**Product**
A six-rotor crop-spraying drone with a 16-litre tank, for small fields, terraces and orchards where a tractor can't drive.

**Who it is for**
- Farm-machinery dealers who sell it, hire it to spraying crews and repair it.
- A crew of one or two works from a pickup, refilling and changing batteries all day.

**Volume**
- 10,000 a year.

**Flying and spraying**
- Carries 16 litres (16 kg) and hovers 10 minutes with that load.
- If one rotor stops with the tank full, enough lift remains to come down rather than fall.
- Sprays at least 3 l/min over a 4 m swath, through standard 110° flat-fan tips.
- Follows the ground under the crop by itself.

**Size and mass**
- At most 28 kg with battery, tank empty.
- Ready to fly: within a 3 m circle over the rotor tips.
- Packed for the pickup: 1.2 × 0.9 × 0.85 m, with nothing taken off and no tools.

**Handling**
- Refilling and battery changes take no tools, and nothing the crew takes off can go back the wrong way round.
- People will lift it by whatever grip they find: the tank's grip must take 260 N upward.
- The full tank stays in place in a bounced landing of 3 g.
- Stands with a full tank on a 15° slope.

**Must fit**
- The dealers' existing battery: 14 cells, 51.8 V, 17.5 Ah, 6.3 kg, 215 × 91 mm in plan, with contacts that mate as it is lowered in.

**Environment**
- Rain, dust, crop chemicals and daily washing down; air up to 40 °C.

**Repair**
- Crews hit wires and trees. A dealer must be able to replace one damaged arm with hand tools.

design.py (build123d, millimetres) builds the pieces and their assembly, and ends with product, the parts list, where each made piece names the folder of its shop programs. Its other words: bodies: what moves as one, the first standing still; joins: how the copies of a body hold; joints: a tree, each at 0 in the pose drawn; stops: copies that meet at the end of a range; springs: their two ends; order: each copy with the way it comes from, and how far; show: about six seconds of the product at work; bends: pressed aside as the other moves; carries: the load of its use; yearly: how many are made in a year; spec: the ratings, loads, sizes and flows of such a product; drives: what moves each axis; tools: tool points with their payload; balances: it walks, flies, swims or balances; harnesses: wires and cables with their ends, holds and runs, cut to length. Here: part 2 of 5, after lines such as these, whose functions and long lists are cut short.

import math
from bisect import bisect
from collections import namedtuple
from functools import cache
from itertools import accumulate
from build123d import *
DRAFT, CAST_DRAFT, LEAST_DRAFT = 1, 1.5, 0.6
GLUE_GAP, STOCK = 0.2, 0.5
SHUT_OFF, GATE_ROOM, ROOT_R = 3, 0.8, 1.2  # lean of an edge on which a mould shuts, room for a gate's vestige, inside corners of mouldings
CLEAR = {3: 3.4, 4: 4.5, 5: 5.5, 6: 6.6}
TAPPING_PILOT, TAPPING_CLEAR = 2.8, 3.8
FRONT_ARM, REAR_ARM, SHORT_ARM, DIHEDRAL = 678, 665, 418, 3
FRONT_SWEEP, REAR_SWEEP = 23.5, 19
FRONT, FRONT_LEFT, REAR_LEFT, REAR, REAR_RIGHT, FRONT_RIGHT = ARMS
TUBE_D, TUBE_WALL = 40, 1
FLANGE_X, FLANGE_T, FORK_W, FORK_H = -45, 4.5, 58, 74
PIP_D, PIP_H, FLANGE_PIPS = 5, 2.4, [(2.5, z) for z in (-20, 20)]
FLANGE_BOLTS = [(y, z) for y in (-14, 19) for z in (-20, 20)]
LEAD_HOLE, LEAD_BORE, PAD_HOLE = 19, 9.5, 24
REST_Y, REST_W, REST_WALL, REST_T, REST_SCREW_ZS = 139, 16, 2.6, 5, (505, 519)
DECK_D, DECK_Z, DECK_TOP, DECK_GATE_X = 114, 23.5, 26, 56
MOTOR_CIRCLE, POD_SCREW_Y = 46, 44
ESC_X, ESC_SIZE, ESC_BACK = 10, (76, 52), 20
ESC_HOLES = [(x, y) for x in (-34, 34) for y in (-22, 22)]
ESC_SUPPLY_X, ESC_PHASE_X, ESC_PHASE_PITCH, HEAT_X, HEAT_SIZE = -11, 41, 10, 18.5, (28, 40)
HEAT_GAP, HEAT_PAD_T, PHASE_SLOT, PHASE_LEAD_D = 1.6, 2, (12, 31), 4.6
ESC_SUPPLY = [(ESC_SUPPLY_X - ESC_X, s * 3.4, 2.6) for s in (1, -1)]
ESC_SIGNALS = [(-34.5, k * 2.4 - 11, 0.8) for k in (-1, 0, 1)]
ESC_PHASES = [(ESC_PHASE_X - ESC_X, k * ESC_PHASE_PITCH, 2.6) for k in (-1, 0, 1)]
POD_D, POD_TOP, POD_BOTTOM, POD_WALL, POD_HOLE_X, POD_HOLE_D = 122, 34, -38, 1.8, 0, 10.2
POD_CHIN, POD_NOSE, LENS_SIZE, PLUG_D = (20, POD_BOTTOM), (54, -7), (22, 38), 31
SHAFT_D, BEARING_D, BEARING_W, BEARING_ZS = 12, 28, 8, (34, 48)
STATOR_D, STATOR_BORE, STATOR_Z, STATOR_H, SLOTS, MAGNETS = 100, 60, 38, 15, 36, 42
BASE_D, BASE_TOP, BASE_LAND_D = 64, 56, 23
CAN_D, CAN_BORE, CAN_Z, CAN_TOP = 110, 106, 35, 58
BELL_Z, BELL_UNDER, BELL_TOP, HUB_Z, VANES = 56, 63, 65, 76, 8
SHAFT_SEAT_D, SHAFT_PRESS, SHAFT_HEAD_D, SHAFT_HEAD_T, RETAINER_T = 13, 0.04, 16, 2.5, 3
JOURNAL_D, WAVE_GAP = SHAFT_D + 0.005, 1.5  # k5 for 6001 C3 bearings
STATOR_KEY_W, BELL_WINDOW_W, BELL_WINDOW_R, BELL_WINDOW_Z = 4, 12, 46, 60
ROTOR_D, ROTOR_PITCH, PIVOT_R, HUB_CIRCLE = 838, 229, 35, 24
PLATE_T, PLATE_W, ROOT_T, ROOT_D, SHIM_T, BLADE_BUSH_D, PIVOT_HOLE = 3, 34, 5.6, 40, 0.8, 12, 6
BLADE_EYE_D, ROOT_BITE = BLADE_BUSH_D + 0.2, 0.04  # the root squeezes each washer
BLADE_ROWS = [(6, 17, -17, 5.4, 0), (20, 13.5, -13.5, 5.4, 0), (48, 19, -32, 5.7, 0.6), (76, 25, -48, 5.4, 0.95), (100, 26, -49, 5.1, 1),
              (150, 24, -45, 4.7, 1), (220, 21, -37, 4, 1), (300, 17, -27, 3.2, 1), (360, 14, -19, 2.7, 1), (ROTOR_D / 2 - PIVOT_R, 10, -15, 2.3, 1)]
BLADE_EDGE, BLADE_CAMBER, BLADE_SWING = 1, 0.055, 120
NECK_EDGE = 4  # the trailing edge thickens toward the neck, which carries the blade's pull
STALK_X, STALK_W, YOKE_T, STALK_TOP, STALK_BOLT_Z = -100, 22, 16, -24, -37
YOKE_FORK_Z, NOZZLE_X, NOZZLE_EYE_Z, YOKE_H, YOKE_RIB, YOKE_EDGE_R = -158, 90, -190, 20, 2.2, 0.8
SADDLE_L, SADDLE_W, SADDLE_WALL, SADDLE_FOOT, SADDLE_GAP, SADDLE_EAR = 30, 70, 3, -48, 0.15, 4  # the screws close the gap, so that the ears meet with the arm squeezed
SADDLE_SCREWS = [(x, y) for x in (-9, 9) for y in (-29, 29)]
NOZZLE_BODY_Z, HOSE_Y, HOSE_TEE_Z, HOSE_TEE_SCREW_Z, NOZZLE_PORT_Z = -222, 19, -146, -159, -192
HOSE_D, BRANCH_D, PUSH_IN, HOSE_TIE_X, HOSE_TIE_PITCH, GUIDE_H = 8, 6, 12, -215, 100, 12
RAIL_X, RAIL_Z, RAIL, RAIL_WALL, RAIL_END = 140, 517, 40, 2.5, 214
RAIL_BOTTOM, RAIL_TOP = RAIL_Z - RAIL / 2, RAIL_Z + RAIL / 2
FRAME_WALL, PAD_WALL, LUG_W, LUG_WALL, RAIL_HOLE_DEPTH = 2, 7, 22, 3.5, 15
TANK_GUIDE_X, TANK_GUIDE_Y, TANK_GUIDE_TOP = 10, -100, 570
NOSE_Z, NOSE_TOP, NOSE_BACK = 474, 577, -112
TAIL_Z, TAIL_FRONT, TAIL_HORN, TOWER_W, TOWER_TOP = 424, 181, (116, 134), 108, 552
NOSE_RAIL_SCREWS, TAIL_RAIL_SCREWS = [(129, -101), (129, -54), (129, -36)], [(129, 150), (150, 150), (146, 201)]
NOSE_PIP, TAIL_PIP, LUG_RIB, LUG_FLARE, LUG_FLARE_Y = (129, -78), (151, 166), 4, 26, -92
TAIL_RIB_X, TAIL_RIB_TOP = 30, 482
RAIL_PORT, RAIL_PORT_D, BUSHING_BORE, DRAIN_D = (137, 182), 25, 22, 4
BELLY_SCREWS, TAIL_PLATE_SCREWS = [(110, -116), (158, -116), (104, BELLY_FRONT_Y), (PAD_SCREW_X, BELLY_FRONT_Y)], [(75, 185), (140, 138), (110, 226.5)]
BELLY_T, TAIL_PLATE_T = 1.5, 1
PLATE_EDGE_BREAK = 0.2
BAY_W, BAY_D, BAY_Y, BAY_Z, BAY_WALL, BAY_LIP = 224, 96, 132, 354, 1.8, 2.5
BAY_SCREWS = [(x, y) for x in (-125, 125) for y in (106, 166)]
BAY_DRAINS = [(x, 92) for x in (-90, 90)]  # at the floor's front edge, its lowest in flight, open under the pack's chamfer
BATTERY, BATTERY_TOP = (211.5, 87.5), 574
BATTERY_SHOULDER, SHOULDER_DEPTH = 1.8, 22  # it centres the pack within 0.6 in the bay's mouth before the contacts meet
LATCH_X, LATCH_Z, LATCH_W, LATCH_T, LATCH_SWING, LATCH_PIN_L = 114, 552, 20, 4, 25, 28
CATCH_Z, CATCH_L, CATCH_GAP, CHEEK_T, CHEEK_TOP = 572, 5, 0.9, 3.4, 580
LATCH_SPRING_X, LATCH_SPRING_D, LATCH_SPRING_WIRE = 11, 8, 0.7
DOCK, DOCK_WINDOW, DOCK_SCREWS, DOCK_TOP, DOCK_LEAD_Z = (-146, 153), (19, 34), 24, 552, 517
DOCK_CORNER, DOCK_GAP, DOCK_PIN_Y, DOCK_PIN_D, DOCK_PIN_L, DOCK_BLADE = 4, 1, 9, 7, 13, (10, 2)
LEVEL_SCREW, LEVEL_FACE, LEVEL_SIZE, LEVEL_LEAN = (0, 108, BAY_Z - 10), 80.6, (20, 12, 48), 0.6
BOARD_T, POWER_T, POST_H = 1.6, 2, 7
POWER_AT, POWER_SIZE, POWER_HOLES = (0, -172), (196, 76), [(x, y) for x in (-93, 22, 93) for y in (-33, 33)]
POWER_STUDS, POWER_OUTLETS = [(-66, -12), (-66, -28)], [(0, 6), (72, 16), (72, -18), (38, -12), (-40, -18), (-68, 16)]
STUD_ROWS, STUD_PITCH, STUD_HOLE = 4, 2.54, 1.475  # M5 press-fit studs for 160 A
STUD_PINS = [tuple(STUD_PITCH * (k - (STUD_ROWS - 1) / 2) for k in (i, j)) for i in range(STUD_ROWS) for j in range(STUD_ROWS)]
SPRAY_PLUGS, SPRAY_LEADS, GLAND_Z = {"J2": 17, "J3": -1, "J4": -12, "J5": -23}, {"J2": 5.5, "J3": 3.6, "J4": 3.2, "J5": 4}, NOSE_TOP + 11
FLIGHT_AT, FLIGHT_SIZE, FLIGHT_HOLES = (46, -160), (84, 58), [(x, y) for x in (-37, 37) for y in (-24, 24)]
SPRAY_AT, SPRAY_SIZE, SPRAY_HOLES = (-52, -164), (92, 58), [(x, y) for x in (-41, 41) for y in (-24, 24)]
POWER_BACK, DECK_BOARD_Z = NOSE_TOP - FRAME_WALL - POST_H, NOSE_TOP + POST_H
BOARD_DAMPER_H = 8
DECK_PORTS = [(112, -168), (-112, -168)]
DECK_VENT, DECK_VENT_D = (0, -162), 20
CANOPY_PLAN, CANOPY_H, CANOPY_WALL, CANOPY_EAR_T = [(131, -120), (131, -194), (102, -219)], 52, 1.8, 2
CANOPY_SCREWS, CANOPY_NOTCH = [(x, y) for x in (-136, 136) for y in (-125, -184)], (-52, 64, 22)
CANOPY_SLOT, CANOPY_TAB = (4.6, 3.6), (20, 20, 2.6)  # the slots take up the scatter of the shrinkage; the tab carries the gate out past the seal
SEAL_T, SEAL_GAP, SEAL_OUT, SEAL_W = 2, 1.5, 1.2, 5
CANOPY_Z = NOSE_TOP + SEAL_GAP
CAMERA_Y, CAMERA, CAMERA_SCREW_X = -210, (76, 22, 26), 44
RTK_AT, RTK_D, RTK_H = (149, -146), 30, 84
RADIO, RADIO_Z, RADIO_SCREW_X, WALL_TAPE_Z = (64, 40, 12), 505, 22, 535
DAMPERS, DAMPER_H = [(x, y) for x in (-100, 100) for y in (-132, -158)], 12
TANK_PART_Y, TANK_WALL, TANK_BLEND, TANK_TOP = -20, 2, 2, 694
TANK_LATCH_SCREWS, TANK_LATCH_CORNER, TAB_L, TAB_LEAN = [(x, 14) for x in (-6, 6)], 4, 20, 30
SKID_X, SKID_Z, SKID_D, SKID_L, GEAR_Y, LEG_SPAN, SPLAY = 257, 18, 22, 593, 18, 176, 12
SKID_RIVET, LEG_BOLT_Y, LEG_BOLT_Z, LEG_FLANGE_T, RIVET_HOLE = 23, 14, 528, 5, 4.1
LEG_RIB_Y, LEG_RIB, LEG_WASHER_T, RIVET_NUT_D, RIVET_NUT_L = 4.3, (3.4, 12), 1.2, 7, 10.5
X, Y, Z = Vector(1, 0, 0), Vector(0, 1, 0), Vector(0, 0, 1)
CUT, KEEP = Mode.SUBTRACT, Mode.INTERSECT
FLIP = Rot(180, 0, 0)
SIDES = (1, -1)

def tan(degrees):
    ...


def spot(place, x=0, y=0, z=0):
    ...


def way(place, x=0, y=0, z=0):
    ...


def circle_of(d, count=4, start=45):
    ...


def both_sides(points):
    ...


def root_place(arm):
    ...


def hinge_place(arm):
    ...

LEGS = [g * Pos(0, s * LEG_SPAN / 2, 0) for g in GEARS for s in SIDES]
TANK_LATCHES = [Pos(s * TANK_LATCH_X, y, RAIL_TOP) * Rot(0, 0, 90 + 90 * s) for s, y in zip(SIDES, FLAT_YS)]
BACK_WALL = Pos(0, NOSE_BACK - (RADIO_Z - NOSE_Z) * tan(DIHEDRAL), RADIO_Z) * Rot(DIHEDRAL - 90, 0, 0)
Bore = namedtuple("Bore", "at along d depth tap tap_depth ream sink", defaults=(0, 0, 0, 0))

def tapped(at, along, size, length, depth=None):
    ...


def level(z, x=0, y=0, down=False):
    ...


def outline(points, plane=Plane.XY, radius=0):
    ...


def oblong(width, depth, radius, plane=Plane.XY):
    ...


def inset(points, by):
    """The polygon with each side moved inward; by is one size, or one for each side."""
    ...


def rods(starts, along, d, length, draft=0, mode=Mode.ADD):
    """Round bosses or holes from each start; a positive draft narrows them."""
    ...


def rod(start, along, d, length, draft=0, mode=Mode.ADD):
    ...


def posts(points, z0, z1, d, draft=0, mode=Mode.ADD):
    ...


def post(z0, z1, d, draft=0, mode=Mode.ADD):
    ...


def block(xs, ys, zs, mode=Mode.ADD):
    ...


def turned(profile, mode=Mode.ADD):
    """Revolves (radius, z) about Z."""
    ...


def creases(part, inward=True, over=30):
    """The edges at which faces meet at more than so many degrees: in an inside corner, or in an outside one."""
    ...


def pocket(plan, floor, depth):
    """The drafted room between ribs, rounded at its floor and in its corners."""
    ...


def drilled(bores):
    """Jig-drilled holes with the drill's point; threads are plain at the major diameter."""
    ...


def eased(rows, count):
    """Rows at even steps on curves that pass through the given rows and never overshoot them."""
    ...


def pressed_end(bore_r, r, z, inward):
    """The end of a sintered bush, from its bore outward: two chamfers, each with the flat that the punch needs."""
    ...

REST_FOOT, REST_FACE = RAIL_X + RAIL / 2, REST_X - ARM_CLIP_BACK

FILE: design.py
def make_pod_plug():
    neck = POD_HOLE_D / 2
    with BuildPart() as plug:
        turned([(0, -2.5), (PLUG_D / 2 - 1.5, -2.5), (PLUG_D / 2, 0), (neck, 0), (neck, POD_WALL), (neck + 0.8, POD_WALL), (neck - 0.6, POD_WALL + 2.5), (3, POD_WALL + 2.5), (2.8, 0), (0, 0)])
    return plug.part


def bare_board(size, holes, thickness=BOARD_T, lead_holes=()):
    with BuildPart() as board:
        extrude(oblong(*size, 3), thickness)
        posts(holes, 0, thickness, 3.2, mode=CUT)
        for x, y, d in lead_holes:
            posts([(x, y)], 0, thickness, d, mode=CUT)
    return board.part


def make_speed_controller():
    return bare_board(ESC_SIZE, ESC_HOLES, BOARD_T, ESC_SUPPLY + ESC_SIGNALS + ESC_PHASES)


def make_thermal_pad():
    with BuildPart() as pad:
        extrude(oblong(*HEAT_SIZE, 2), HEAT_PAD_T)
    return pad.part


def make_whip():
    with BuildPart() as whip:
        turned([(0, 9), (5, 9), (5, 0), (13, 0), (12, -3), (6, -5), (5, -14), (4.2, -100), (2.5, -103), (0, -103)])
    return whip.part


# ---------------------------------------------------------------- motor

BASE_BORES = [tapped((x, y, DECK_TOP), Z, 4, 11, 15) for x, y in circle_of(MOTOR_CIRCLE)]
STATOR_SEAT_D, BELL_SPIGOT_D, BEARING_SEAT_D = STATOR_BORE - 0.06, CAN_BORE - 0.06, BEARING_D - 0.02
SLIDING_SEAT_D, LAND_TOP = BEARING_D + 0.01, BEARING_ZS[1] - WAVE_GAP


@cache
def stator_base_casting():
    foot, seat, top = DECK_TOP - STOCK, STATOR_BORE / 2, STATOR_Z + STATOR_H
    with BuildPart() as base:
        turned([(13.6, foot), (BASE_D / 2 + STOCK, foot), (BASE_D / 2 + 0.2, STATOR_Z + STOCK), (seat + 0.8, STATOR_Z + STOCK), (seat + 0.4, top), (seat - 1.6, top), (seat - 2.5, DECK_TOP + 2),
                (17.4, DECK_TOP + 2), (16.4, BASE_TOP), (13.6, BASE_TOP), (13.2, LAND_TOP + STOCK), (10.9, LAND_TOP + STOCK), (11.2, BEARING_ZS[0] + BEARING_W - STOCK), (13, BEARING_ZS[0] + BEARING_W - STOCK)])
        for k in range(4):
            extrude(oblong(14, 8, 1, Plane(Rot(0, 0, 45 + 90 * k) * Pos(MOTOR_CIRCLE / 2 - 0.8, 0, DECK_TOP + 1))), 8, taper=3)
        extrude(oblong(10, STATOR_KEY_W + 0.1, 0, level(STATOR_Z, -seat)), STATOR_H + 1, taper=-2, mode=CUT)
    return base.part


def make_stator_base():
    r, upper, low = BEARING_SEAT_D / 2, SLIDING_SEAT_D / 2, BEARING_ZS[0] + BEARING_W  # for 6001 bearings: N7 below, which carries the lift; H6 above, which slides on a wave washer
    with BuildPart() as base:
        add(stator_base_casting())
        turned([(0, DECK_TOP - 1), (40, DECK_TOP - 1), (40, DECK_TOP), (r + 0.5, DECK_TOP), (r, DECK_TOP + 0.5), (r, low), (BASE_LAND_D / 2, low), (BASE_LAND_D / 2, LAND_TOP), (upper, LAND_TOP),
                (upper, BASE_TOP - 0.5), (upper + 0.5, BASE_TOP), (0, BASE_TOP)], CUT)
        top = STATOR_Z + STATOR_H
        turned([(STATOR_SEAT_D / 2, STATOR_Z), (BASE_D / 2, STATOR_Z), (BASE_D / 2, DECK_TOP), (40, DECK_TOP), (40, top), (STATOR_SEAT_D / 2 - 0.5, top), (STATOR_SEAT_D / 2, top - 0.5)], CUT)
        drilled(BASE_BORES)
    return base.part


def make_stator():
    with BuildPart() as stator:
        with BuildSketch(level(STATOR_Z)):
            Circle(STATOR_BORE / 2 + 5)
            with PolarLocations(42, SLOTS):
                Rectangle(15, 3)
            with PolarLocations(STATOR_D / 2 - 1, SLOTS):
                Rectangle(1.6, 6.8)
            Circle(STATOR_BORE / 2, mode=CUT)
            with Locations((-STATOR_BORE / 2, 0)):
                Rectangle(3, STATOR_KEY_W)
        extrude(amount=STATOR_H)
        with Locations((0, 0, STATOR_Z + STATOR_H / 2)), PolarLocations(42, SLOTS):
            Box(11, 5.8, STATOR_H + 7)
    return stator.part


def bearing_ring(d, side):
    """Side 1 is the outer ring, with seals and balls; the balls are drawn as a ridge in the inner ring's groove"""
    land, race, mid = 8.7 + 0.15 * side, 7.7 + 0.15 * side, BEARING_W / 2
    half = 1.5 - 0.02 * side
    with BuildPart() as part:
        turned([(d / 2, 0), (land, 0), (land, mid - half), (race, mid - half), (race, mid + half), (land, mid + half), (land, BEARING_W), (d / 2, BEARING_W)])
    return part.part


def make_wave_washer():
    def wave(d, half):
        turns = [math.pi * (half + k / 18) for k in range(19)]
        return Edge.make_spline([Vector(d / 2 * math.cos(a), d / 2 * math.sin(a), (WAVE_GAP - 0.1) * (1 + math.cos(3 * a)) / 2 - 0.1) for a in turns])

    with BuildPart() as washer:
        for half in (0, 1):
            add(Solid.extrude(Face.make_surface_from_curves(wave(23, half), wave(27.5, half)), Z * 0.3))
    return washer.part


def make_magnet_ring():
    with BuildPart() as ring:
        post(CAN_Z, CAN_TOP, CAN_D)
        post(CAN_Z, CAN_TOP, CAN_BORE, mode=CUT)
        with Locations((0, 0, STATOR_Z + STATOR_H / 2)), PolarLocations(STATOR_D / 2 + 2, MAGNETS):
            Box(2.8, 6, STATOR_H)
    return ring.part


BELL_BORES = [tapped((x, y, HUB_Z), -Z, 4, 10, 18) for x, y in circle_of(HUB_CIRCLE)]


def bell_windows():
    """Outlets of the fan: the vanes draw air up through the windings and throw it out here."""
    with BuildPart() as windows:
        for k in range(2 * VANES):
            extrude(oblong(14, BELL_WINDOW_W, 2, Plane(Rot(0, 0, (k + 0.5) * 180 / VANES) * Pos(BELL_WINDOW_R + 7, 0, BELL_WINDOW_Z))), BELL_TOP - BELL_WINDOW_Z + 1, taper=-5)
    return windows.part


@cache
def bell_casting():
    r, lip, top = CAN_D / 2, CAN_BORE / 2, HUB_Z + STOCK
    with BuildPart() as bell:
        turned([(6, BELL_Z - STOCK), (8.2, BELL_Z - STOCK), (8.4, BELL_Z + 1), (10, BELL_Z + 2), (10.3, BELL_UNDER), (lip - 4, BELL_UNDER), (lip - 1.8, BELL_UNDER - 2.5), (lip - 1.5, BELL_Z - 1),
                (lip + 0.4, BELL_Z - 1), (lip + 0.5, CAN_TOP - STOCK), (r + STOCK, CAN_TOP - STOCK), (r + 0.3, BELL_TOP - 4.5), (r - 5, BELL_TOP), (10.3, BELL_TOP), (10, top), (5.3, top)])
        posts(circle_of(HUB_CIRCLE), BELL_TOP, top, 8.6, 2)
        for k in range(VANES):
            extrude(oblong(42, 2.2, 0, Plane(Rot(0, 0, (k + 0.5) * 360 / VANES) * Pos(30.5, 0, BELL_UNDER + 0.5) * FLIP)), 4, taper=4)
        add(bell_windows(), mode=CUT)
    return bell.part


def make_bell():
    with BuildPart() as bell:
        add(bell_casting())
        r = SHAFT_SEAT_D / 2
        turned([(0, BELL_Z - 1), (12, BELL_Z - 1), (12, BELL_Z), (r, BELL_Z), (r, HUB_Z - 0.5), (r + 0.5, HUB_Z), (20, HUB_Z), (20, HUB_Z + 1), (0, HUB_Z + 1)], CUT)
        turned([(BELL_SPIGOT_D / 2, BELL_Z - 2), (60, BELL_Z - 2), (60, BELL_TOP), (CAN_D / 2, BELL_TOP), (CAN_D / 2, CAN_TOP), (BELL_SPIGOT_D / 2, CAN_TOP)], CUT)
        drilled(BELL_BORES)
    return bell.part


SHAFT_END = BEARING_ZS[0] + 0.3  # short of the bearing's face, so that the retainer clamps inner rings and spacer against the bell
SHAFT_BORE = tapped((0, 0, SHAFT_END), Z, 6, 13)


def make_shaft():
    r, seat, head, top = JOURNAL_D / 2, (SHAFT_SEAT_D + SHAFT_PRESS) / 2, SHAFT_HEAD_D / 2 - 0.05, HUB_Z + SHAFT_HEAD_T
    with BuildPart() as shaft:
        turned([(0, SHAFT_END), (r - 0.5, SHAFT_END), (r, SHAFT_END + 0.5), (r, BELL_Z + 0.5), (seat, BELL_Z + 2), (seat, HUB_Z), (head, HUB_Z), (head, top - 0.5), (head - 0.5, top), (0, top)])
        drilled([SHAFT_BORE])
    return shaft.part


# ---------------------------------------------------------------- propeller

PLATE_HOLES = [(0, 0, SHAFT_HEAD_D), *((s * PIVOT_R, 0, PIVOT_HOLE) for s in SIDES), *((x, y, 4.2) for x, y in circle_of(HUB_CIRCLE))]
PLATE_PLAN = both_sides([(14, -PLATE_W / 2), (PIVOT_R + 13, -11), (PIVOT_R + 13, 11), (14, PLATE_W / 2)])


def flat_plate(plan, radius, thickness, holes):
    with BuildPart() as plate:
        extrude(outline(plan, radius=radius), thickness)
        for d in dict.fromkeys(h[2] for h in holes):
            posts([h[:2] for h in holes if h[2] == d], 0, thickness, d, mode=CUT)
    return plate.part


HUB_PLATE = (PLATE_PLAN, 10, PLATE_T, PLATE_HOLES)


def make_hub_plate():
    return flat_plate(*HUB_PLATE)


def make_hub_spacer():
    height = ROOT_T + 2 * SHIM_T
    with BuildPart() as spacer:
        post(0, height, HUB_CIRCLE - 1, 2)
        posts(circle_of(HUB_CIRCLE), 0, height, 9.5, 2)
        post(0, height, SHAFT_HEAD_D, -3, CUT)
        posts(circle_of(HUB_CIRCLE), 0, height, 4.2, -3, CUT)
    return spacer.part


def blade_line(row, u):
    """A point of the camber line, from the leading edge (u = 0) to the trailing edge (1)."""
    station, lead, trail, _, share = row
    y = lead + u * (trail - lead)
    slope = share * ROTOR_PITCH / (2 * math.pi * (station + PIVOT_R))
    return Vector(station, y, y * slope + share * BLADE_CAMBER * (lead - trail) * 4 * u * (1 - u))


def blade_section(row):
    shares = [1 - math.cos(k * math.pi / 16) for k in range(9)]
    edge = NECK_EDGE + (BLADE_EDGE - NECK_EDGE) * row[4]
    half = [(row[3] - edge * 0.6) * 1.3 * math.sqrt(u) * (1 - u) + edge / 2 * math.sqrt(u) for u in shares]
    upper, lower = ([blade_line(row, u) + Z * (s * h) for u, h in zip(shares, half)] for s in SIDES)
    points = upper[::-1] + lower[1:]
    return Face(Wire([Edge.make_spline(points, parameters=list(range(len(points)))), Edge.make_line(points[-1], points[0])]))


BLADE_STATIONS = eased(BLADE_ROWS, 43)


@cache
def make_blade_ccw():
    with BuildPart() as blade:
        loft([blade_section(row) for row in BLADE_STATIONS])
        half = ROOT_T / 2 + ROOT_BITE
        revolve(outline([(0, -half), (0.1 - ROOT_D / 2, -half), (-ROOT_D / 2, 0), (0.1 - ROOT_D / 2, half), (0, half)], Plane.XZ), Axis.Z)
        post(-ROOT_T, ROOT_T, BLADE_EYE_D, mode=CUT)
    return blade.part


def make_blade_cw():
    with BuildPart() as blade:
        add(make_blade_ccw())
        mirror(about=Plane.XZ, mode=Mode.REPLACE)
    return blade.part


def ring(bore, d, height):
    with BuildPart() as part:
        post(0, height, d)
        post(0, height, bore, mode=CUT)
    return part.part


BLADE_BUSH = (PIVOT_HOLE + 0.05, BLADE_BUSH_D, ROOT_T + 2 * SHIM_T)


def make_blade_bush():
    bore, d, height = BLADE_BUSH
    with BuildPart() as bush:
        turned([*pressed_end(bore / 2, d / 2, 0, 1), *pressed_end(bore / 2, d / 2, height, -1)[::-1]])
    return bush.part


# ---------------------------------------------------------------- nozzle bracket

STALK_SOCKET_T = YOKE_T + 0.3 + 2 * SADDLE_WALL
SADDLE_BORES = [Bore((0, 15, STALK_BOLT_Z), -Y, 4.2, 32)]

def half_clamp(*features):
    """The upper half of a clamp round the arm, with its ears and what stands on it."""
    with BuildPart() as half:
        rod((-SADDLE_L, 0, 0), X, TUBE_D + 2 * SADDLE_WALL, 2 * SADDLE_L)
        block((-SADDLE_L, SADDLE_L), (-SADDLE_W, SADDLE_W), (-SADDLE_L, SADDLE_GAP + SADDLE_EAR))
        for feature in features:
            add(feature)
        fillet(creases(half.part), ROOT_R)
        extrude(oblong(SADDLE_L, SADDLE_W, 5, level(SADDLE_GAP)), -SADDLE_FOOT, taper=DRAFT, mode=KEEP)
    return half.part


def make_saddle_cap():
    with BuildPart() as cap:
        add(half_clamp())
        rod((-SADDLE_L, 0, 0), X, TUBE_D, 2 * SADDLE_L, mode=CUT)
        posts(SADDLE_SCREWS, 0, 6, CLEAR[4], mode=CUT)
    return cap.part


def saddle_moulding():
    with BuildPart() as socket:
        extrude(oblong(STALK_W + 6, STALK_SOCKET_T + 0.5, 3, level(14)), -14 - SADDLE_FOOT, taper=LEAST_DRAFT)
    with BuildPart() as saddle:
        add(half_clamp(socket.part), rotation=(180, 0, 0))
        extrude(oblong(STALK_W + 0.8, YOKE_T + 0.8, 0, level(SADDLE_FOOT)), STALK_TOP - SADDLE_FOOT + GATE_ROOM, taper=LEAST_DRAFT, mode=CUT)
        fillet(creases(saddle.part), ROOT_R)
        posts(SADDLE_SCREWS, -2, -8.5, 9.6, DRAFT)
        fillet(creases(saddle.part), ROOT_R / 2)
        rod((-SADDLE_L, 0, 0), X, TUBE_D, 2 * SADDLE_L, mode=CUT)
        posts(SADDLE_SCREWS, 0, -10, 5, mode=CUT)  # for M4 heat-set inserts
    return saddle.part


def make_saddle():
    with BuildPart() as saddle:
        add(saddle_moulding())
        drilled(SADDLE_BORES)
    return saddle.part


def make_yoke():
    w, h, knee, end = STALK_W / 2, YOKE_H / 2, NOZZLE_X - 14, NOZZLE_X + 9
    beam = lambda x, side: (x, YOKE_FORK_Z + (NOZZLE_EYE_Z - YOKE_FORK_Z) * (x - w) / (NOZZLE_X - w) + side * h)
    eye = [beam(NOZZLE_X, 1), (end, NOZZLE_EYE_Z + h), (end, NOZZLE_EYE_Z - h), (NOZZLE_X - 9, NOZZLE_EYE_Z - h), beam(knee, -1)]
    gusset = [(w, YOKE_FORK_Z + h + 6), beam(w + 8, 1)]
    plan = both_sides([(w, STALK_TOP), *gusset, *eye, beam(w, -1)])
    xs = [w + k * (knee - w) / 3 for k in range(4)]
    zs = [STALK_TOP - 1 + k * (YOKE_FORK_Z - h + 2 - STALK_TOP) / 5 for k in range(6)]
    bays = [inset([beam(a, 1), beam(b, 1), beam(b, -1), beam(a, -1)], [YOKE_RIB, YOKE_RIB / 2] * 2) for a, b in zip(xs[1:], xs[2:])]
    bays += [inset([*gusset, beam(xs[1], 1), beam(xs[1], -1), beam(w, -1)], [YOKE_RIB, YOKE_RIB, YOKE_RIB / 2, YOKE_RIB, 0])]
    bays += [inset([beam(knee, 1), *eye], [YOKE_RIB] * 5 + [YOKE_RIB / 2])]
    bays += [[(-x, z) for x, z in bay] for bay in bays]
    bays += [inset([(w, a), (w, b), (-w, b), (-w, a)], [YOKE_RIB, YOKE_RIB / 2] * 2) for a, b in zip(zs, zs[1:])]
    holes = [((0, 0, STALK_BOLT_Z), 4.2), ((0, 0, HOSE_TEE_SCREW_Z), TAPPING_PILOT), *(((s * NOZZLE_X, 0, NOZZLE_EYE_Z), 4.2) for s in SIDES)]
    with BuildPart() as yoke:
        extrude(outline(plan, Plane.XZ, 2), YOKE_T / 2, taper=DRAFT)
        fillet(yoke.faces().sort_by(Axis.Y)[0].edges(), YOKE_EDGE_R)
        add([pocket(bay, Plane.XZ.offset(YOKE_RIB / 2), YOKE_T / 2) for bay in bays], mode=CUT)
        for centre, d in holes:
            rod(centre, -Y, d + 2 * YOKE_RIB, YOKE_T / 2, DRAFT)
            fillet(yoke.edges(Select.LAST).sort_by(Axis.Y)[-1], YOKE_RIB / 2)
            rod(centre, -Y, d, YOKE_T / 2, mode=CUT)
        mirror(about=Plane.XZ)
    return yoke.part


def make_nozzle_holder():
    seat, foot = -YOKE_H / 2, NOZZLE_BODY_Z - NOZZLE_EYE_Z
    with BuildPart() as holder:
        extrude(oblong(16, 22, 4, Plane(origin=(0, 0, -4), x_dir=X, z_dir=Y)), YOKE_T / 2 + 4, both=True)
        block((-10, 10), (-YOKE_T / 2, YOKE_T / 2), (seat, 10), CUT)
        turned([(0, seat - 4), (7, seat - 4), (7, foot + 9), (10, foot + 9), (10, foot + 4), (7, foot + 4), (7, foot), (0, foot)])
        rod((0, 0, seat - 9), Y, 7, HOSE_Y + 4)
        rod((0, HOSE_Y, seat - 9), Z, BRANCH_D + 5, NOZZLE_PORT_Z - NOZZLE_EYE_Z - seat + 9)
        rod((0, HOSE_Y, NOZZLE_PORT_Z - NOZZLE_EYE_Z), -Z, BRANCH_D, PUSH_IN, mode=CUT)  # push-in port for 6 x 4 tube
        rod((0, HOSE_Y, seat - 9), Z, 3, 20, mode=CUT)
        rod((0, 0, seat - 9), Y, 3.5, HOSE_Y + 2, mode=CUT)
        post(seat - 7, foot, 4, mode=CUT)
        rod((0, 0, 0), Y, 4, YOKE_T - 3, mode=CUT)
        rod((0, 0, 0), -Y, 4.2, YOKE_T, mode=CUT)
    return holder.part


def make_nozzle_body():
    with BuildPart() as body:
        turned([(0, 0), (10, 0), (12, -2), (12, -20), (9, -22), (9, -28), (14, -28), (15, -30), (15, -42), (10, -48), (0, -48)])
        rod((0, 0, -11), -X, 20, 19)
        extrude(oblong(5, 40, 2, level(-43)), 13)  # wings of the bayonet cap
        post(0, -48, 4, mode=CUT)
    return body.part


def make_drip_valve():
    with BuildPart() as cap:
        rod((-19, 0, -11), -X, 19, 11, 5)
        chamfer(cap.edges().sort_by(Axis.X)[0], 1.5)
    return cap.part


def make_nozzle_tip():
    with BuildPart() as tip:
        turned([(2, -48), (6.5, -48), (6, -53), (3, -55), (0.5, -55), (0.5, -52), (2, -51)])
        block((-8, 8), (-0.5, 0.5), (-56, -53), CUT)
    return tip.part


def make_hose_tee():
    lug = HOSE_TEE_SCREW_Z - HOSE_TEE_Z
    with BuildPart() as tee:
        rod((-16, 0, 0), X, BRANCH_D + 5, 32)
        post(-6, 18, HOSE_D + 5)
        block((-5, 5), (YOKE_T / 2 - HOSE_Y, 0), (-3, 5))
        block((-5, 5), (YOKE_T / 2 - HOSE_Y, YOKE_T / 2 - HOSE_Y + 2), (lug - 5, 5))
        rod((0, 0, lug), -Y, TAPPING_CLEAR, HOSE_Y, mode=CUT)
        rod((-16, 0, 0), X, 3.5, 32, mode=CUT)
        post(-1, 18, 5, mode=CUT)
        post(18, 18 - PUSH_IN, HOSE_D, mode=CUT)  # push-in ports for 8 x 5 and 6 x 4 tube
        for side in SIDES:
            rod((side * 16, 0, 0), -side * X, BRANCH_D, PUSH_IN, mode=CUT)
    return tee.part


# ---------------------------------------------------------------- frame

def pad_corner(arm, across_by, z):
    """Plan point of the face that a hinge base is bolted to, at height z, across_by to the arm's left."""
    place = root_place(arm)
    centre, up = spot(place, FLANGE_X, across_by), way(place, z=1)
    point = centre + up * ((z - centre.Z) / up.Z)
    return (point.X, point.Y)


def pad_bores(arms):
    places = [hinge_place(a) for a in arms]
    return [*(Bore(spot(p, FLANGE_X), way(p, -1), PAD_HOLE, PAD_WALL + 8) for p in places),
            *(Bore(spot(p, FLANGE_X, y, z), way(p, -1), PIP_D, PAD_WALL + 3) for p in places for y, z in FLANGE_PIPS),
            *(tapped(spot(p, FLANGE_X, y, z), way(p, -1), 5, PAD_WALL + 2, PAD_WALL + 5) for p in places for y, z in FLANGE_BOLTS)]


def tub(plan, z0, z1, radius, start=None):
    """The plan at z0, drawn in at the angle of the hinge faces up to z1."""
    start = z0 if start is None else start
    with BuildPart() as body:
        extrude(outline(inset(plan, (start - z0) * tan(DIHEDRAL)), level(start), radius), z1 - start, taper=DIHEDRAL)
    return body.part


def moved(points, by):
    return [(x + by[0], y + by[1]) for x, y in points]


NOSE_FRONT, TAIL_BACK = pad_corner(FRONT, 0, NOSE_Z)[1], pad_corner(REAR, 0, TAIL_Z)[1]
TAIL_PAD_END = (TAIL_BACK - pad_corner(REAR_LEFT, 0, TAIL_Z)[1]) / math.cos(math.radians(REAR_SWEEP))
NOSE_PLAN = both_sides([(118, NOSE_FRONT), pad_corner(FRONT_LEFT, -36, NOSE_Z), pad_corner(FRONT_LEFT, 30, NOSE_Z), (170, NOSE_BACK)])
TAIL_PLAN = both_sides([(TAIL_HORN[0], TAIL_FRONT), TAIL_HORN, (164, TAIL_HORN[1]), pad_corner(REAR_LEFT, -32, TAIL_Z), pad_corner(REAR_LEFT, TAIL_PAD_END, TAIL_Z)])
POWER_POSTS = moved(POWER_HOLES, POWER_AT)
DECK_POSTS, FLIGHT_SPOTS = moved(SPRAY_HOLES, SPRAY_AT), moved(FLIGHT_HOLES, FLIGHT_AT)
CAMERA_SCREWS = [(s * CAMERA_SCREW_X, CAMERA_Y + 4) for s in SIDES]
DECK_SCREWS = CANOPY_SCREWS + CAMERA_SCREWS + FLIGHT_SPOTS
RTK_SPOTS, RTK_SEAT_Z = both_sides([RTK_AT]), NOSE_TOP - LUG_WALL
DECK_INSIDE = NOSE_TOP - FRAME_WALL
WALL_PORTS = [BACK_WALL * Pos(s * RAIL_PORT[0], RADIO_Z - RAIL_Z, 0) for s in SIDES]
NOSE_BORES = [Bore((*DECK_VENT, DECK_BOARD_Z + 0.5), -Z, DECK_VENT_D, 17), *pad_bores([FRONT, FRONT_LEFT, FRONT_RIGHT]), *(Bore(spot(p), way(p, z=-1), RAIL_PORT_D, PAD_WALL + 9) for p in WALL_PORTS),
              *(tapped((x, y, RAIL_BOTTOM), -Z, 5, 12, RAIL_HOLE_DEPTH) for x, y in both_sides(NOSE_RAIL_SCREWS)),
              *(tapped((x, y, NOSE_Z), Z, 3, 8) for x, y in both_sides(BELLY_SCREWS)),
              *(tapped((x, y, POWER_BACK), Z, 3, 5.5, 7.6) for x, y in POWER_POSTS),
              *(tapped((x, y, DECK_BOARD_Z), -Z, 3, 5.5, 7.6) for x, y in DECK_POSTS),
              *(tapped((x, y, NOSE_TOP), -Z, 3, 7.5) for x, y in FLIGHT_SPOTS), *(tapped((x, y, CANOPY_Z), -Z, 3, 9) for x, y in CANOPY_SCREWS + CAMERA_SCREWS),
              *(Bore(spot(BACK_WALL, s * RADIO_SCREW_X), way(BACK_WALL, z=-1), CLEAR[3], 5) for s in SIDES)]
TAIL_BORES = [*pad_bores([REAR, REAR_LEFT, REAR_RIGHT]),
              *(tapped((x, y, RAIL_BOTTOM), -Z, 5, 12, RAIL_HOLE_DEPTH) for x, y in both_sides(TAIL_RAIL_SCREWS)),
              *(tapped((x, y, TAIL_Z), Z, 3, 8) for x, y in both_sides(TAIL_PLATE_SCREWS))]


def nose_lug(side, wall, front=0):
    """A foot that reaches back under a rail, and spreads toward its root."""
    x, y = NOSE_RAIL_SCREWS[-1]
    inner, outer, back, root = x - LUG_W / 2, x + LUG_W / 2, y + 12, NOSE_BACK - 14
    plan = [(side * u, v) for u, v in ((inner, root), (outer + LUG_FLARE, root), (outer, LUG_FLARE_Y), (outer, back), (inner, back))]
    with BuildPart() as lug:
        extrude(outline(inset(plan, [front, *[wall] * 4])[::side], level(NOSE_Z), 7 - wall), RAIL_BOTTOM - NOSE_Z - wall, taper=DIHEDRAL - 1)
    return lug.part


def front_frame_casting():
    walls = [FRAME_WALL, PAD_WALL, FRAME_WALL, FRAME_WALL, FRAME_WALL, PAD_WALL, FRAME_WALL, FRAME_WALL]
    with BuildPart() as pad:
        extrude(oblong(60, 40, 0, level(NOSE_Z, 0, NOSE_FRONT)), NOSE_TOP - NOSE_Z, taper=-CAST_DRAFT)
        for side in SIDES:  # the wall that takes a rail's bending
            extrude(oblong(72, 24, 0, level(NOSE_Z, side * (RAIL_X + 3), NOSE_BACK)), NOSE_TOP - NOSE_Z, taper=-CAST_DRAFT)
        add(tub(inset(NOSE_PLAN, PAD_WALL), NOSE_Z, NOSE_TOP + 20, 0), mode=CUT)
    with BuildPart() as room:
        add(tub(inset(NOSE_PLAN, walls), NOSE_Z, DECK_INSIDE, 7))
        add(pad.part, mode=CUT)
        for side in SIDES:
            add(nose_lug(side, LUG_WALL, 13))
            (x, y), start = NOSE_RAIL_SCREWS[-1], NOSE_BACK - 3
            extrude(oblong(LUG_RIB, y + 10 - start, 1.5, level(RAIL_BOTTOM, side * x, (y + 10 + start) / 2, down=True)), RAIL_BOTTOM - NOSE_Z, taper=DRAFT, mode=CUT)
        posts(both_sides(BELLY_SCREWS), NOSE_Z, DECK_INSIDE, 7, -DRAFT, CUT)
        posts(both_sides(NOSE_RAIL_SCREWS), RAIL_BOTTOM, RAIL_BOTTOM - 9, 10.5, 3, CUT)
        posts(POWER_POSTS, DECK_INSIDE, POWER_BACK, 7, 3, CUT)
        posts(DECK_SCREWS, DECK_INSIDE, DECK_INSIDE - 4, 7, 3, CUT)
        posts(RTK_SPOTS, DECK_INSIDE, RTK_SEAT_Z, RTK_D, 10, CUT)
    with BuildPart() as guides:  # they keep the tank off the cables on the back wall
        for side in SIDES:
            extrude(oblong(5.4, 40, 0, level(NOSE_Z, side * TANK_GUIDE_X, TANK_GUIDE_Y - 20)), TANK_GUIDE_TOP - NOSE_Z, taper=DRAFT)
        split(bisect_by=Plane(origin=(0, TANK_GUIDE_Y - 13, TANK_GUIDE_TOP), z_dir=(0, -1, -0.8)))
    with BuildPart() as frame:
        add(tub(NOSE_PLAN, NOSE_Z, NOSE_TOP, 9))
        chamfer(frame.edges().group_by(Axis.Z)[-1], 1)
        for side in SIDES:
            add(nose_lug(side, 0))
        add(guides.part)
        add(room.part, mode=CUT)
        posts(DECK_POSTS, NOSE_TOP, DECK_BOARD_Z, 7, 3)
        posts(CANOPY_SCREWS + CAMERA_SCREWS, NOSE_TOP, CANOPY_Z, 7, 5)  # they limit the seal's squeeze
        posts(both_sides([NOSE_PIP]), RAIL_BOTTOM, RAIL_BOTTOM + PIP_H, PIP_D - 0.05, 3)
        posts([*DECK_PORTS, DECK_VENT], NOSE_TOP, DECK_INSIDE + FLANGE_T, DECK_VENT_D + 7, 5)  # rims keep water out of the openings
        posts([DECK_VENT], NOSE_TOP, DECK_BOARD_Z, DECK_VENT_D + 3, -6, CUT)
        posts(DECK_PORTS, DECK_INSIDE, DECK_BOARD_Z, LEAD_HOLE, -3, CUT)
        posts([DECK_VENT], DECK_INSIDE, NOSE_TOP, DECK_VENT_D / 2, 8, CUT)
        for face in (NOSE_TOP, RTK_SEAT_Z):
            posts(RTK_SPOTS, DECK_INSIDE, face, 10.3, -3, CUT)
    return frame.part


def make_front_frame():
    with BuildPart() as frame:
        add(front_frame_casting())
        drilled(NOSE_BORES)
    return frame.part


def tower_plan(walls):
    return inset(both_sides([(TOWER_W / 2 + 6, TAIL_FRONT), (TOWER_W / 2 - 8, TAIL_BACK)]), walls)


def rear_frame_casting():
    walls = [FRAME_WALL] * 3 + [PAD_WALL, FRAME_WALL, PAD_WALL] + [FRAME_WALL] * 4
    with BuildPart() as pad:
        extrude(oblong(58, 40, 0, level(RAIL_BOTTOM - 9, 0, TAIL_BACK)), 70, taper=-CAST_DRAFT)
        add(tub(tower_plan([-20, PAD_WALL, -20, 0]), TAIL_Z, TOWER_TOP + 20, 0), mode=CUT)
    with BuildPart() as room:
        add(tub(inset(TAIL_PLAN, walls), TAIL_Z, RAIL_BOTTOM - FRAME_WALL, 4.5))
        add(tub(tower_plan(FRAME_WALL), TAIL_Z, TOWER_TOP - FRAME_WALL, 5, RAIL_BOTTOM - FRAME_WALL))
        add(pad.part, mode=CUT)
        for side in SIDES:  # a thicker deck under each rail
            extrude(oblong(2 * RAIL, 3 * RAIL, 0, level(RAIL_BOTTOM, side * (RAIL_X + 12), TAIL_FRONT, down=True)), LUG_WALL, taper=30, mode=CUT)
        posts(both_sides(TAIL_PLATE_SCREWS), TAIL_Z, RAIL_BOTTOM, 7, -DRAFT, CUT)
        posts(both_sides(TAIL_RAIL_SCREWS), RAIL_BOTTOM, RAIL_BOTTOM - 9, 10.5, 3, CUT)
    with BuildPart() as frame:
        add(tub(TAIL_PLAN, TAIL_Z, RAIL_BOTTOM, 6))
        add(tub(tower_plan(0), TAIL_Z, TOWER_TOP, 7, RAIL_BOTTOM))
        for side in SIDES:  # ribs under the rear arm's hinge
            extrude(oblong(4.4, 12, 1.5, level(TAIL_Z, side * TAIL_RIB_X, TAIL_BACK - 6.1)), TAIL_RIB_TOP - TAIL_Z, taper=LEAST_DRAFT)
        posts(both_sides([TAIL_PIP]), RAIL_BOTTOM, RAIL_BOTTOM + PIP_H, PIP_D - 0.05, 3)
        add(room.part, mode=CUT)
        for face in (RAIL_BOTTOM, RAIL_BOTTOM - LUG_WALL):
            posts(both_sides([RAIL_PORT]), RAIL_BOTTOM - FRAME_WALL, face, RAIL_PORT_D + 0.4, -3, CUT)
    return frame.part


def make_rear_frame():
    with BuildPart() as frame:
        add(rear_frame_casting())
        drilled(TAIL_BORES)
    return frame.part


def rail_bores(side):
    screws = [(side * x, y) for x, y in NOSE_RAIL_SCREWS + TAIL_RAIL_SCREWS]
    tops = [p for p in BAY_SCREWS if p[0] * side > 0] + [(DOCK[0], DOCK[1] + s * DOCK_SCREWS) for s in SIDES if side < 0]
    return [*(Bore((x, y, RAIL_BOTTOM), Z, CLEAR[5], 5) for x, y in screws),
            *(Bore((x, y, RAIL_TOP), -Z, 11, 7) for x, y in screws if math.dist((x, y), DOCK) > DOCK_WINDOW[0] / 2),
            *(Bore((side * x, y, RAIL_BOTTOM), Z, PIP_D, 5) for x, y in (NOSE_PIP, TAIL_PIP)), Bore((side * RAIL_X, GEAR_Y, RAIL_BOTTOM), Z, DRAIN_D, 5),
            *(tapped((side * REST_FOOT, REST_Y, z), -side * X, 4, RAIL_WALL + 2) for z in REST_SCREW_ZS),
            *(tapped(spot(TANK_LATCHES[side < 0], x, y), -Z, 4, RAIL_WALL + 2) for x, y in TANK_LATCH_SCREWS),
            Bore((side * RAIL_PORT[0], RAIL_PORT[1], RAIL_BOTTOM), Z, RAIL_PORT_D, 10),
            *(Bore((x, y, RAIL_TOP), -Z, TAPPING_PILOT, 4) for x, y in tops),
            *(Bore((side * (RAIL_X + RAIL / 2), leg.position.Y + s * LEG_BOLT_Y, LEG_BOLT_Z), -side * X, RIVET_NUT_D, RAIL_WALL + 4) for leg in LEGS[:2] for s in SIDES)]


RAIL_START = NOSE_BACK - (RAIL_Z - NOSE_Z) * tan(DIHEDRAL)


def rail_blank(side):
    with BuildPart() as rail:
        with BuildSketch(Plane(origin=(side * RAIL_X, RAIL_END, RAIL_Z), x_dir=X, z_dir=-Y)):
            RectangleRounded(RAIL, RAIL, 3)
            RectangleRounded(RAIL - 2 * RAIL_WALL, RAIL - 2 * RAIL_WALL, 3 - RAIL_WALL, mode=CUT)
        extrude(amount=RAIL_END - RAIL_START + 5)
        split(bisect_by=Plane(BACK_WALL))
        drilled(rail_bores(side))
    return rail.part


def make_left_rail():
    return rail_blank(1)


def make_right_rail():
    with BuildPart() as rail:
        add(rail_blank(-1))
        extrude(oblong(*DOCK_WINDOW, DOCK_CORNER, level(RAIL_TOP, *DOCK, down=True)), RAIL_WALL + 1, mode=CUT)
    return rail.part


def make_edge_bushing():
    r, seat = BUSHING_BORE / 2, RAIL_PORT_D / 2
    with BuildPart() as bushing:
        turned([(r + 1, 1.5), (seat + 1.2, 1.5), (seat + 1.2, 0), (seat, 0), (seat, -7.5), (seat - 0.5, -8.5), (r + 0.5, -8.5), (r, -7.5), (r, 0.5)])
    return bushing.part


def make_rail_plug():
    inner = RAIL - 2 * RAIL_WALL
    with BuildPart() as plug:
        extrude(oblong(RAIL, RAIL, 3), 3, taper=15)
        extrude(oblong(inner, inner, 3 - RAIL_WALL, level(0, down=True)), 6)
        extrude(oblong(inner - 3, inner - 3, 1, level(0, down=True)), 6, mode=CUT)
    return plug.part


BELLY_PLATE = (NOSE_PLAN, 9, BELLY_T, [*((x, y, CLEAR[3]) for x, y in both_sides(BELLY_SCREWS)), *((x, y, CLEAR[4]) for x, y in DAMPERS), *((x, y, DRAIN_D) for x, y in both_sides([(140, -140), (120, -212)]))])
TAIL_PLATE = (TAIL_PLAN, 6, TAIL_PLATE_T, [*((x, y, CLEAR[3]) for x, y in both_sides(TAIL_PLATE_SCREWS)), *((x, y, DRAIN_D) for x, y in both_sides([(130, 195)]))])


def under_plate(*blank):
    """The die's roll breaks the lower edge, which hands meet; the burr side lies against the frame."""
    with BuildPart() as plate:
        add(flat_plate(*blank))
        chamfer(plate.faces().sort_by(Axis.Z)[0].outer_wire().edges(), PLATE_EDGE_BREAK)
    return plate.part


def make_belly_plate():
    return under_plate(*BELLY_PLATE)


def make_tail_plate():
    return under_plate(*TAIL_PLATE)


BAY_BEVEL = Plane(Pos(0, BAY_Y + 20, BAY_Z) * Rot(15, 0, 0))


def bay_body(wall):
    with BuildPart() as body:
        extrude(oblong(BAY_W - 4 - 2 * wall, BAY_D - 2 * wall, 0, level(RAIL_TOP + BAY_LIP, 0, BAY_Y, down=True)), RAIL_TOP + BAY_LIP - BAY_Z - wall, taper=LEAST_DRAFT)
        fillet(body.edges().group_by(Axis.Z)[1], 7 - wall)
        chamfer(body.edges().group_by(Axis.Z)[0], 3 - 0.6 * wall)
        split(bisect_by=BAY_BEVEL.offset(wall))
    return body.part


BAY_BORES = [Bore((LATCH_X, BAY_Y + LATCH_PIN_L / 2, LATCH_Z), -Y, 3.9, LATCH_PIN_L + 2)]


def battery_bay_moulding():
    top, corners = RAIL_TOP + BAY_LIP, [(sx * (BAY_W / 2 - 5), BAY_Y + sy * (BAY_D / 2 - 11)) for sx in SIDES for sy in SIDES]
    with BuildPart() as room:
        add(bay_body(BAY_WALL))
        fillet(creases(room.part, inward=False).filter_by_position(Axis.Z, BAY_Z, RAIL_BOTTOM), ROOT_R)
    with BuildPart() as bay:
        add(bay_body(0))
        for x, y in corners:
            extrude(oblong(12, 13, 4, level(top, x, y, down=True)), top - BAY_Z + 8, taper=LEAST_DRAFT)
        fillet(creases(bay.part).filter_by(lambda edge: edge.length > RAIL), BAY_WALL / 2)
        extrude(oblong(2 * BAY_SCREWS[-1][0] + 10, BAY_D - 16, 4, level(top, 0, BAY_Y, down=True)), BAY_LIP, taper=DRAFT)
        fillet(creases(bay.part).filter_by_position(Axis.Z, RAIL_TOP - 0.1, RAIL_TOP + 0.1), BAY_LIP / 3)
        posts([LEVEL_SCREW[:2]], BAY_Z, LEVEL_SCREW[2], 7, DRAFT)
        fillet(bay.edges(Select.LAST).sort_by(Axis.Z)[-1], BAY_WALL / 2)
        for pair, floor in ((corners[::2], BAY_Z + 4.5), (corners[1::2], BAY_Z)):
            posts(pair, BAY_Z - 8, floor, 4.4, DRAFT, CUT)
        add(room.part, mode=CUT)
        posts([LEVEL_SCREW[:2]], BAY_Z, LEVEL_SCREW[2], TAPPING_PILOT, mode=CUT)
        posts(BAY_SCREWS, RAIL_TOP, top, TAPPING_CLEAR, mode=CUT)
        posts(BAY_DRAINS, BAY_Z, BAY_Z + 2 * BAY_WALL, DRAIN_D, mode=CUT)
        for side in SIDES:  # the cheeks guard the latch, and the contact arm of a reversed pack lands on them
            y = BAY_Y + side * (LATCH_W + CHEEK_T + 0.2) / 2
            loft([oblong(length, CHEEK_T - 2 * (z - top) * tan(LEAST_DRAFT), 0.8, level(z, x, y)) for z, x, length in ((top, LATCH_X + 5, 21), (CHEEK_TOP, LATCH_X + 1, 11))])
        extrude(oblong(2, LATCH_W + 2, 0, level(top, LATCH_X + LATCH_T + 1, BAY_Y)), 3, taper=LEAST_DRAFT)  # the latch shuts against it
        posts([(LATCH_X + LATCH_SPRING_X, BAY_Y)], top, top + 2, LATCH_SPRING_D - 2, 10)
    return bay.part


def make_battery_bay():
    with BuildPart() as bay:
        add(battery_bay_moulding())
        drilled(BAY_BORES)
    return bay.part


LATCH_TAIL = (LATCH_Z - RAIL_TOP) / math.sin(math.radians(LATCH_SWING))
LATCH_SPRING_L = LATCH_Z - RAIL_TOP - BAY_LIP


def make_battery_latch():
    """About its pin. The hook lies over the pin, so that a pull cannot open it; a thumb presses the tail down onto the rail."""
    hook, throat, heel = CATCH_Z + CATCH_GAP - LATCH_Z, CATCH_L + 1, 1.2 - LATCH_SPRING_L
    plan = [(0, heel), (LATCH_T, heel), (LATCH_T, 0), (LATCH_TAIL, 0), (LATCH_TAIL, LATCH_T), (throat + LATCH_T + 2, LATCH_T), (throat + LATCH_T, LATCH_T + 2), (throat + LATCH_T, hook + LATCH_T - 1.5),
            (throat + LATCH_T - 1.5, hook + LATCH_T), (3, hook + LATCH_T), (0, hook + 1), (0, hook), (throat - 0.8, hook), (throat, hook - 0.8), (throat, LATCH_T + 1.5), (throat - 1.5, LATCH_T), (0, LATCH_T)]
    with BuildPart() as latch:
        extrude(outline(plan, Plane.XZ), LATCH_W / 2, taper=LEAST_DRAFT)
        rod((0, 0, 0), -Y, 9, LATCH_W / 2, LEAST_DRAFT)
        rod((0, 0, 0), -Y, 4.2, LATCH_W / 2, -LEAST_DRAFT, CUT)
        mirror(about=Plane.XZ)
        posts([(LATCH_SPRING_X, 0)], 0.5, -2, LATCH_SPRING_D - 2.2, 15)
    return latch.part


def make_latch_spring():
    return ring(LATCH_SPRING_D - 2 * LATCH_SPRING_WIRE, LATCH_SPRING_D, LATCH_SPRING_L)


def make_battery():
    floor = BAY_Z + BAY_WALL
    with BuildPart() as pack:
        extrude(oblong(*BATTERY, 8, level(floor, 0, BAY_Y)), BATTERY_TOP - floor)
        chamfer(pack.edges().group_by(Axis.Z)[0], 4)
        split(bisect_by=BAY_BEVEL.offset(BAY_WALL + 0.5))
        shoulder = RAIL_TOP + BAY_LIP - SHOULDER_DEPTH
        loft([oblong(BATTERY[0] + 2 * by, BATTERY[1] + 2 * by, 8 + by, level(z, 0, BAY_Y)) for z, by in ((shoulder - 8, 0), (shoulder, BATTERY_SHOULDER), (BATTERY_TOP, BATTERY_SHOULDER))], ruled=True)
        end, tip = BATTERY[0] / 2, LATCH_X + CATCH_L
        extrude(outline([(end, CATCH_Z - 16), (tip, CATCH_Z - 2), (tip, CATCH_Z), (end, CATCH_Z)], Plane.XZ.offset(-BAY_Y)), LATCH_W / 2 - 3, both=True)  # its slope pushes the latch aside
        extrude(outline([(BAY_Y + 8, BATTERY_TOP + 1), (BAY_Y + 46, BATTERY_TOP - 32), (BAY_Y + 46, BATTERY_TOP + 1)], Plane.YZ), BATTERY[0], both=True, mode=CUT)
        extrude(oblong(62, 38, 5, level(DOCK_TOP + DOCK_GAP, DOCK[0] + 19, DOCK[1])), 9, taper=10)
        pins = [(DOCK[0], DOCK[1] + s * DOCK_PIN_Y) for s in SIDES]
        posts(pins, DOCK_TOP + DOCK_GAP, DOCK_TOP - DOCK_PIN_L, DOCK_PIN_D - 0.04)
        posts(pins, DOCK_TOP - DOCK_PIN_L, DOCK_TOP - DOCK_PIN_L - 1.5, DOCK_PIN_D - 0.04, 30)
        extrude(oblong(DOCK_BLADE[0] - 0.4, DOCK_BLADE[1] - 0.04, 0, level(DOCK_TOP + DOCK_GAP, *DOCK, down=True)), 9)  # data contacts
        grip = [(70, BATTERY_TOP - 5), (52, BATTERY_TOP + 38)]
        extrude(outline(both_sides(grip) + both_sides([(58, BATTERY_TOP - 5), (45, BATTERY_TOP + 27)])[::-1], Plane.XZ.offset(20 - BAY_Y), 3), 11, both=True)
        posts([(85, BAY_Y - 20)], BATTERY_TOP, BATTERY_TOP + 2, 14)
    return pack.part


def make_battery_socket():
    with BuildPart() as socket:
        extrude(oblong(DOCK_WINDOW[0] + 4, 2 * DOCK_SCREWS + 10, 4), 2.5)
        extrude(oblong(DOCK_WINDOW[0] - 0.6, DOCK_WINDOW[1] - 0.6, 4, level(DOCK_LEAD_Z - 5 - RAIL_TOP)), DOCK_TOP - DOCK_LEAD_Z + 5)
        contacts, mouth = [(0, s * DOCK_PIN_Y) for s in SIDES], DOCK_TOP - RAIL_TOP
        posts(contacts, mouth, -1, DOCK_PIN_D, mode=CUT)
        posts(contacts, mouth, mouth - 1.5, DOCK_PIN_D + 3, 45, CUT)
        extrude(oblong(*DOCK_BLADE, 0, level(mouth, down=True)), 10, mode=CUT)
        posts([(0, s * DOCK_SCREWS) for s in SIDES], 0, 3, TAPPING_CLEAR, mode=CUT)
    return socket.part


# ---------------------------------------------------------------- avionics

def make_distribution_board():
    return bare_board(POWER_SIZE, POWER_HOLES, POWER_T, [(x + u, y + v, STUD_HOLE) for x, y in POWER_STUDS for u, v in STUD_PINS])


def make_flight_controller():
    return bare_board(FLIGHT_SIZE, FLIGHT_HOLES)

def make_board_damper():
    with BuildPart() as damper:
        post(0, BOARD_DAMPER_H, 8)
        post(0, -6, 3)
        post(BOARD_DAMPER_H, BOARD_DAMPER_H - 4.2, 3, mode=CUT)
    return damper.part


def make_spray_board():
    return bare_board(SPRAY_SIZE, SPRAY_HOLES)


def canopy_body(wall):
    plan, knee = both_sides(CANOPY_PLAN), CANOPY_H - 16
    rows = [(0, wall), (knee - 0.4 * wall, wall + 2), (CANOPY_H - wall, 0.4 * wall + 18)]
    with BuildPart() as body:
        loft([outline(inset(plan, by), level(CANOPY_Z + z), 9 - wall) for z, by in rows], ruled=True)
    return body.part


def canopy_notches(more=0):
    """For the cables at the back and the camera in front."""
    x, width, height = CANOPY_NOTCH
    with BuildPart() as notches:
        extrude(oblong(width + 2 * more, 20, 0, level(NOSE_TOP, x, CANOPY_PLAN[0][1])), height + more, taper=5)
        extrude(oblong(CAMERA[0] + 6 + 2 * more, 20, 0, level(NOSE_TOP, 0, CANOPY_PLAN[-1][1])), CAMERA[2] + 2 * SEAL_GAP + more, taper=3)
    return notches.part


def make_canopy():
    tab_x, tab_w, tab_l = CANOPY_TAB
    with BuildPart() as room:
        add(canopy_body(CANOPY_WALL))
        fillet(creases(room.part, inward=False).filter_by_position(Axis.Z, CANOPY_Z + 1, CANOPY_Z + CANOPY_H), CANOPY_WALL)
    with BuildSketch(level(CANOPY_Z)) as slots:
        with Locations(*CANOPY_SCREWS):
            SlotOverall(*CANOPY_SLOT)
    with BuildPart() as plans:
        for sx, sy in CANOPY_SCREWS:
            extrude(oblong(16, 10, 4, level(CANOPY_Z, sx - math.copysign(3.5, sx), sy)), 2 * CANOPY_EAR_T, taper=DRAFT)
        extrude(oblong(tab_w, 4 * tab_l, 1, level(CANOPY_Z, tab_x, CANOPY_PLAN[0][1] - tab_l)), 2 * CANOPY_EAR_T, taper=DRAFT)
    with BuildPart() as ears:  # cut from a flange that is blended into the wall all round
        add(canopy_body(0))
        block((-2 * RAIL_X, 2 * RAIL_X), (NOSE_FRONT, NOSE_BACK), (CANOPY_Z, CANOPY_Z + CANOPY_EAR_T))
        fillet(creases(ears.part), ROOT_R)
        add(plans.part, mode=KEEP)
    with BuildPart() as canopy:
        add(canopy_body(0))
        add(ears.part)
        add(room.part, mode=CUT)
        extrude(slots.sketch, CANOPY_EAR_T, mode=CUT)
        add(canopy_notches(), mode=CUT)
    return canopy.part


GLAND_Y = CANOPY_PLAN[0][1] + SEAL_OUT - SEAL_W / 2


def make_canopy_seal():
    """One band under the canopy's rim, which rises to fill both notches. The cables go in through knife cuts that the canopy closes."""
    edges = [(inset(both_sides(CANOPY_PLAN), by), 9 - by) for by in (-SEAL_OUT, SEAL_W - SEAL_OUT)]
    with BuildPart() as band:
        for (plan, radius), mode in zip(edges, (Mode.ADD, CUT)):
            extrude(outline(plan[::-1], level(NOSE_TOP), radius), CANOPY_H, dir=Z, mode=mode)
    with BuildPart() as seal:
        block((-RAIL_X, RAIL_X), (NOSE_FRONT, NOSE_BACK), (NOSE_TOP, NOSE_TOP + SEAL_T))
        add(canopy_notches(SEAL_T - SEAL_GAP))
        add(band.part, mode=KEEP)
        block((-CAMERA[0] / 2, CAMERA[0] / 2), (NOSE_FRONT, CAMERA_Y), (NOSE_TOP + SEAL_T, CANOPY_Z + CAMERA[2]), CUT)
        for ref, d in SPRAY_LEADS.items():
            rod((SPRAY_AT[0] + SPRAY_PLUGS[ref], GLAND_Y - SEAL_W, GLAND_Z), Y, d - 0.1, 2 * SEAL_W, mode=CUT)
    return seal.part


def make_camera():
    width, depth, height = CAMERA
    with BuildPart() as camera:
        extrude(oblong(width, depth, 3), height)
        extrude(oblong(2 * CAMERA_SCREW_X + 9, 9, 4, level(0, 0, 4)), 2)
        rod((0, -depth / 2, height / 2), -Y, 18, 7, 8)
        rod((0, -depth / 2 - 7, height / 2), Y, 11, 1.5, 40, CUT)
        rods([(s * 25, -depth / 2, height / 2) for s in SIDES], -Y, 16, 2, 20)
        posts([(s * CAMERA_SCREW_X, 4) for s in SIDES], 0, 2, CLEAR[3], mode=CUT)
    return camera.part


def make_rtk_antenna():
    with BuildPart() as antenna:
        post(0, RTK_H, RTK_D + 2, DRAFT)
        fillet(antenna.edges().sort_by(Axis.Z)[-1], 7)
        post(0, -9, 10)
    return antenna.part


RADIO_JACKS = [(s * (RADIO[0] / 2 + 6), y, -FRAME_WALL - RADIO[2] / 2 - 1) for s in SIDES for y in (-10, 10)]


def make_radio():
    with BuildPart() as radio:
        extrude(oblong(*RADIO[:2], 3, level(-FRAME_WALL, down=True)), RADIO[2])
        for x, y, z in RADIO_JACKS:
            rod((x, y, z), X * -math.copysign(1, x), 6.35, 7)  # SMA jacks
        posts([(s * RADIO_SCREW_X, 0) for s in SIDES], -FRAME_WALL, -FRAME_WALL - 8, 3, mode=CUT)
    return radio.part


# ---------------------------------------------------------------- tank and pumps

def tank_section(z, half, front, back, fullness):
    """A full oval that leans in from the parting line toward front and back."""
    edges = []
    for depth in (back - TANK_PART_Y, front - TANK_PART_Y):
        lean, turns = tan(CAST_DRAFT) * abs(depth), [k * math.pi / 2000 for k in range(2001)]
        rise = [abs(math.sin(t)) ** (2 / fullness) if 0 < k < 2000 else 0 for k, t in enumerate(turns)]
        fine = [((half - lean * r) * math.copysign(abs(math.cos(t)) ** (2 / fullness), math.cos(t)), TANK_PART_Y + depth * r, z) for t, r in zip(turns, rise)]
        run, count = [0, *accumulate(map(math.dist, fine, fine[1:]))], 22
        spots = [(bisect(run, s := run[-1] * k / count) - 1, s) for k in range(1, count)]
        points = [Vector(fine[0]), *(Vector(fine[i]) + (Vector(fine[i + 1]) - Vector(fine[i])) * ((s - run[i]) / (run[i + 1] - run[i])) for i, s in spots), Vector(fine[-1])]
        ways = [Vector(-lean, s * depth).normalized() * (run[-1] / count) for s in SIDES]
        edges.append(Edge.make_spline(points, ways, parameters=list(range(count + 1)), scale=False))
    return Face(Wire(edges))
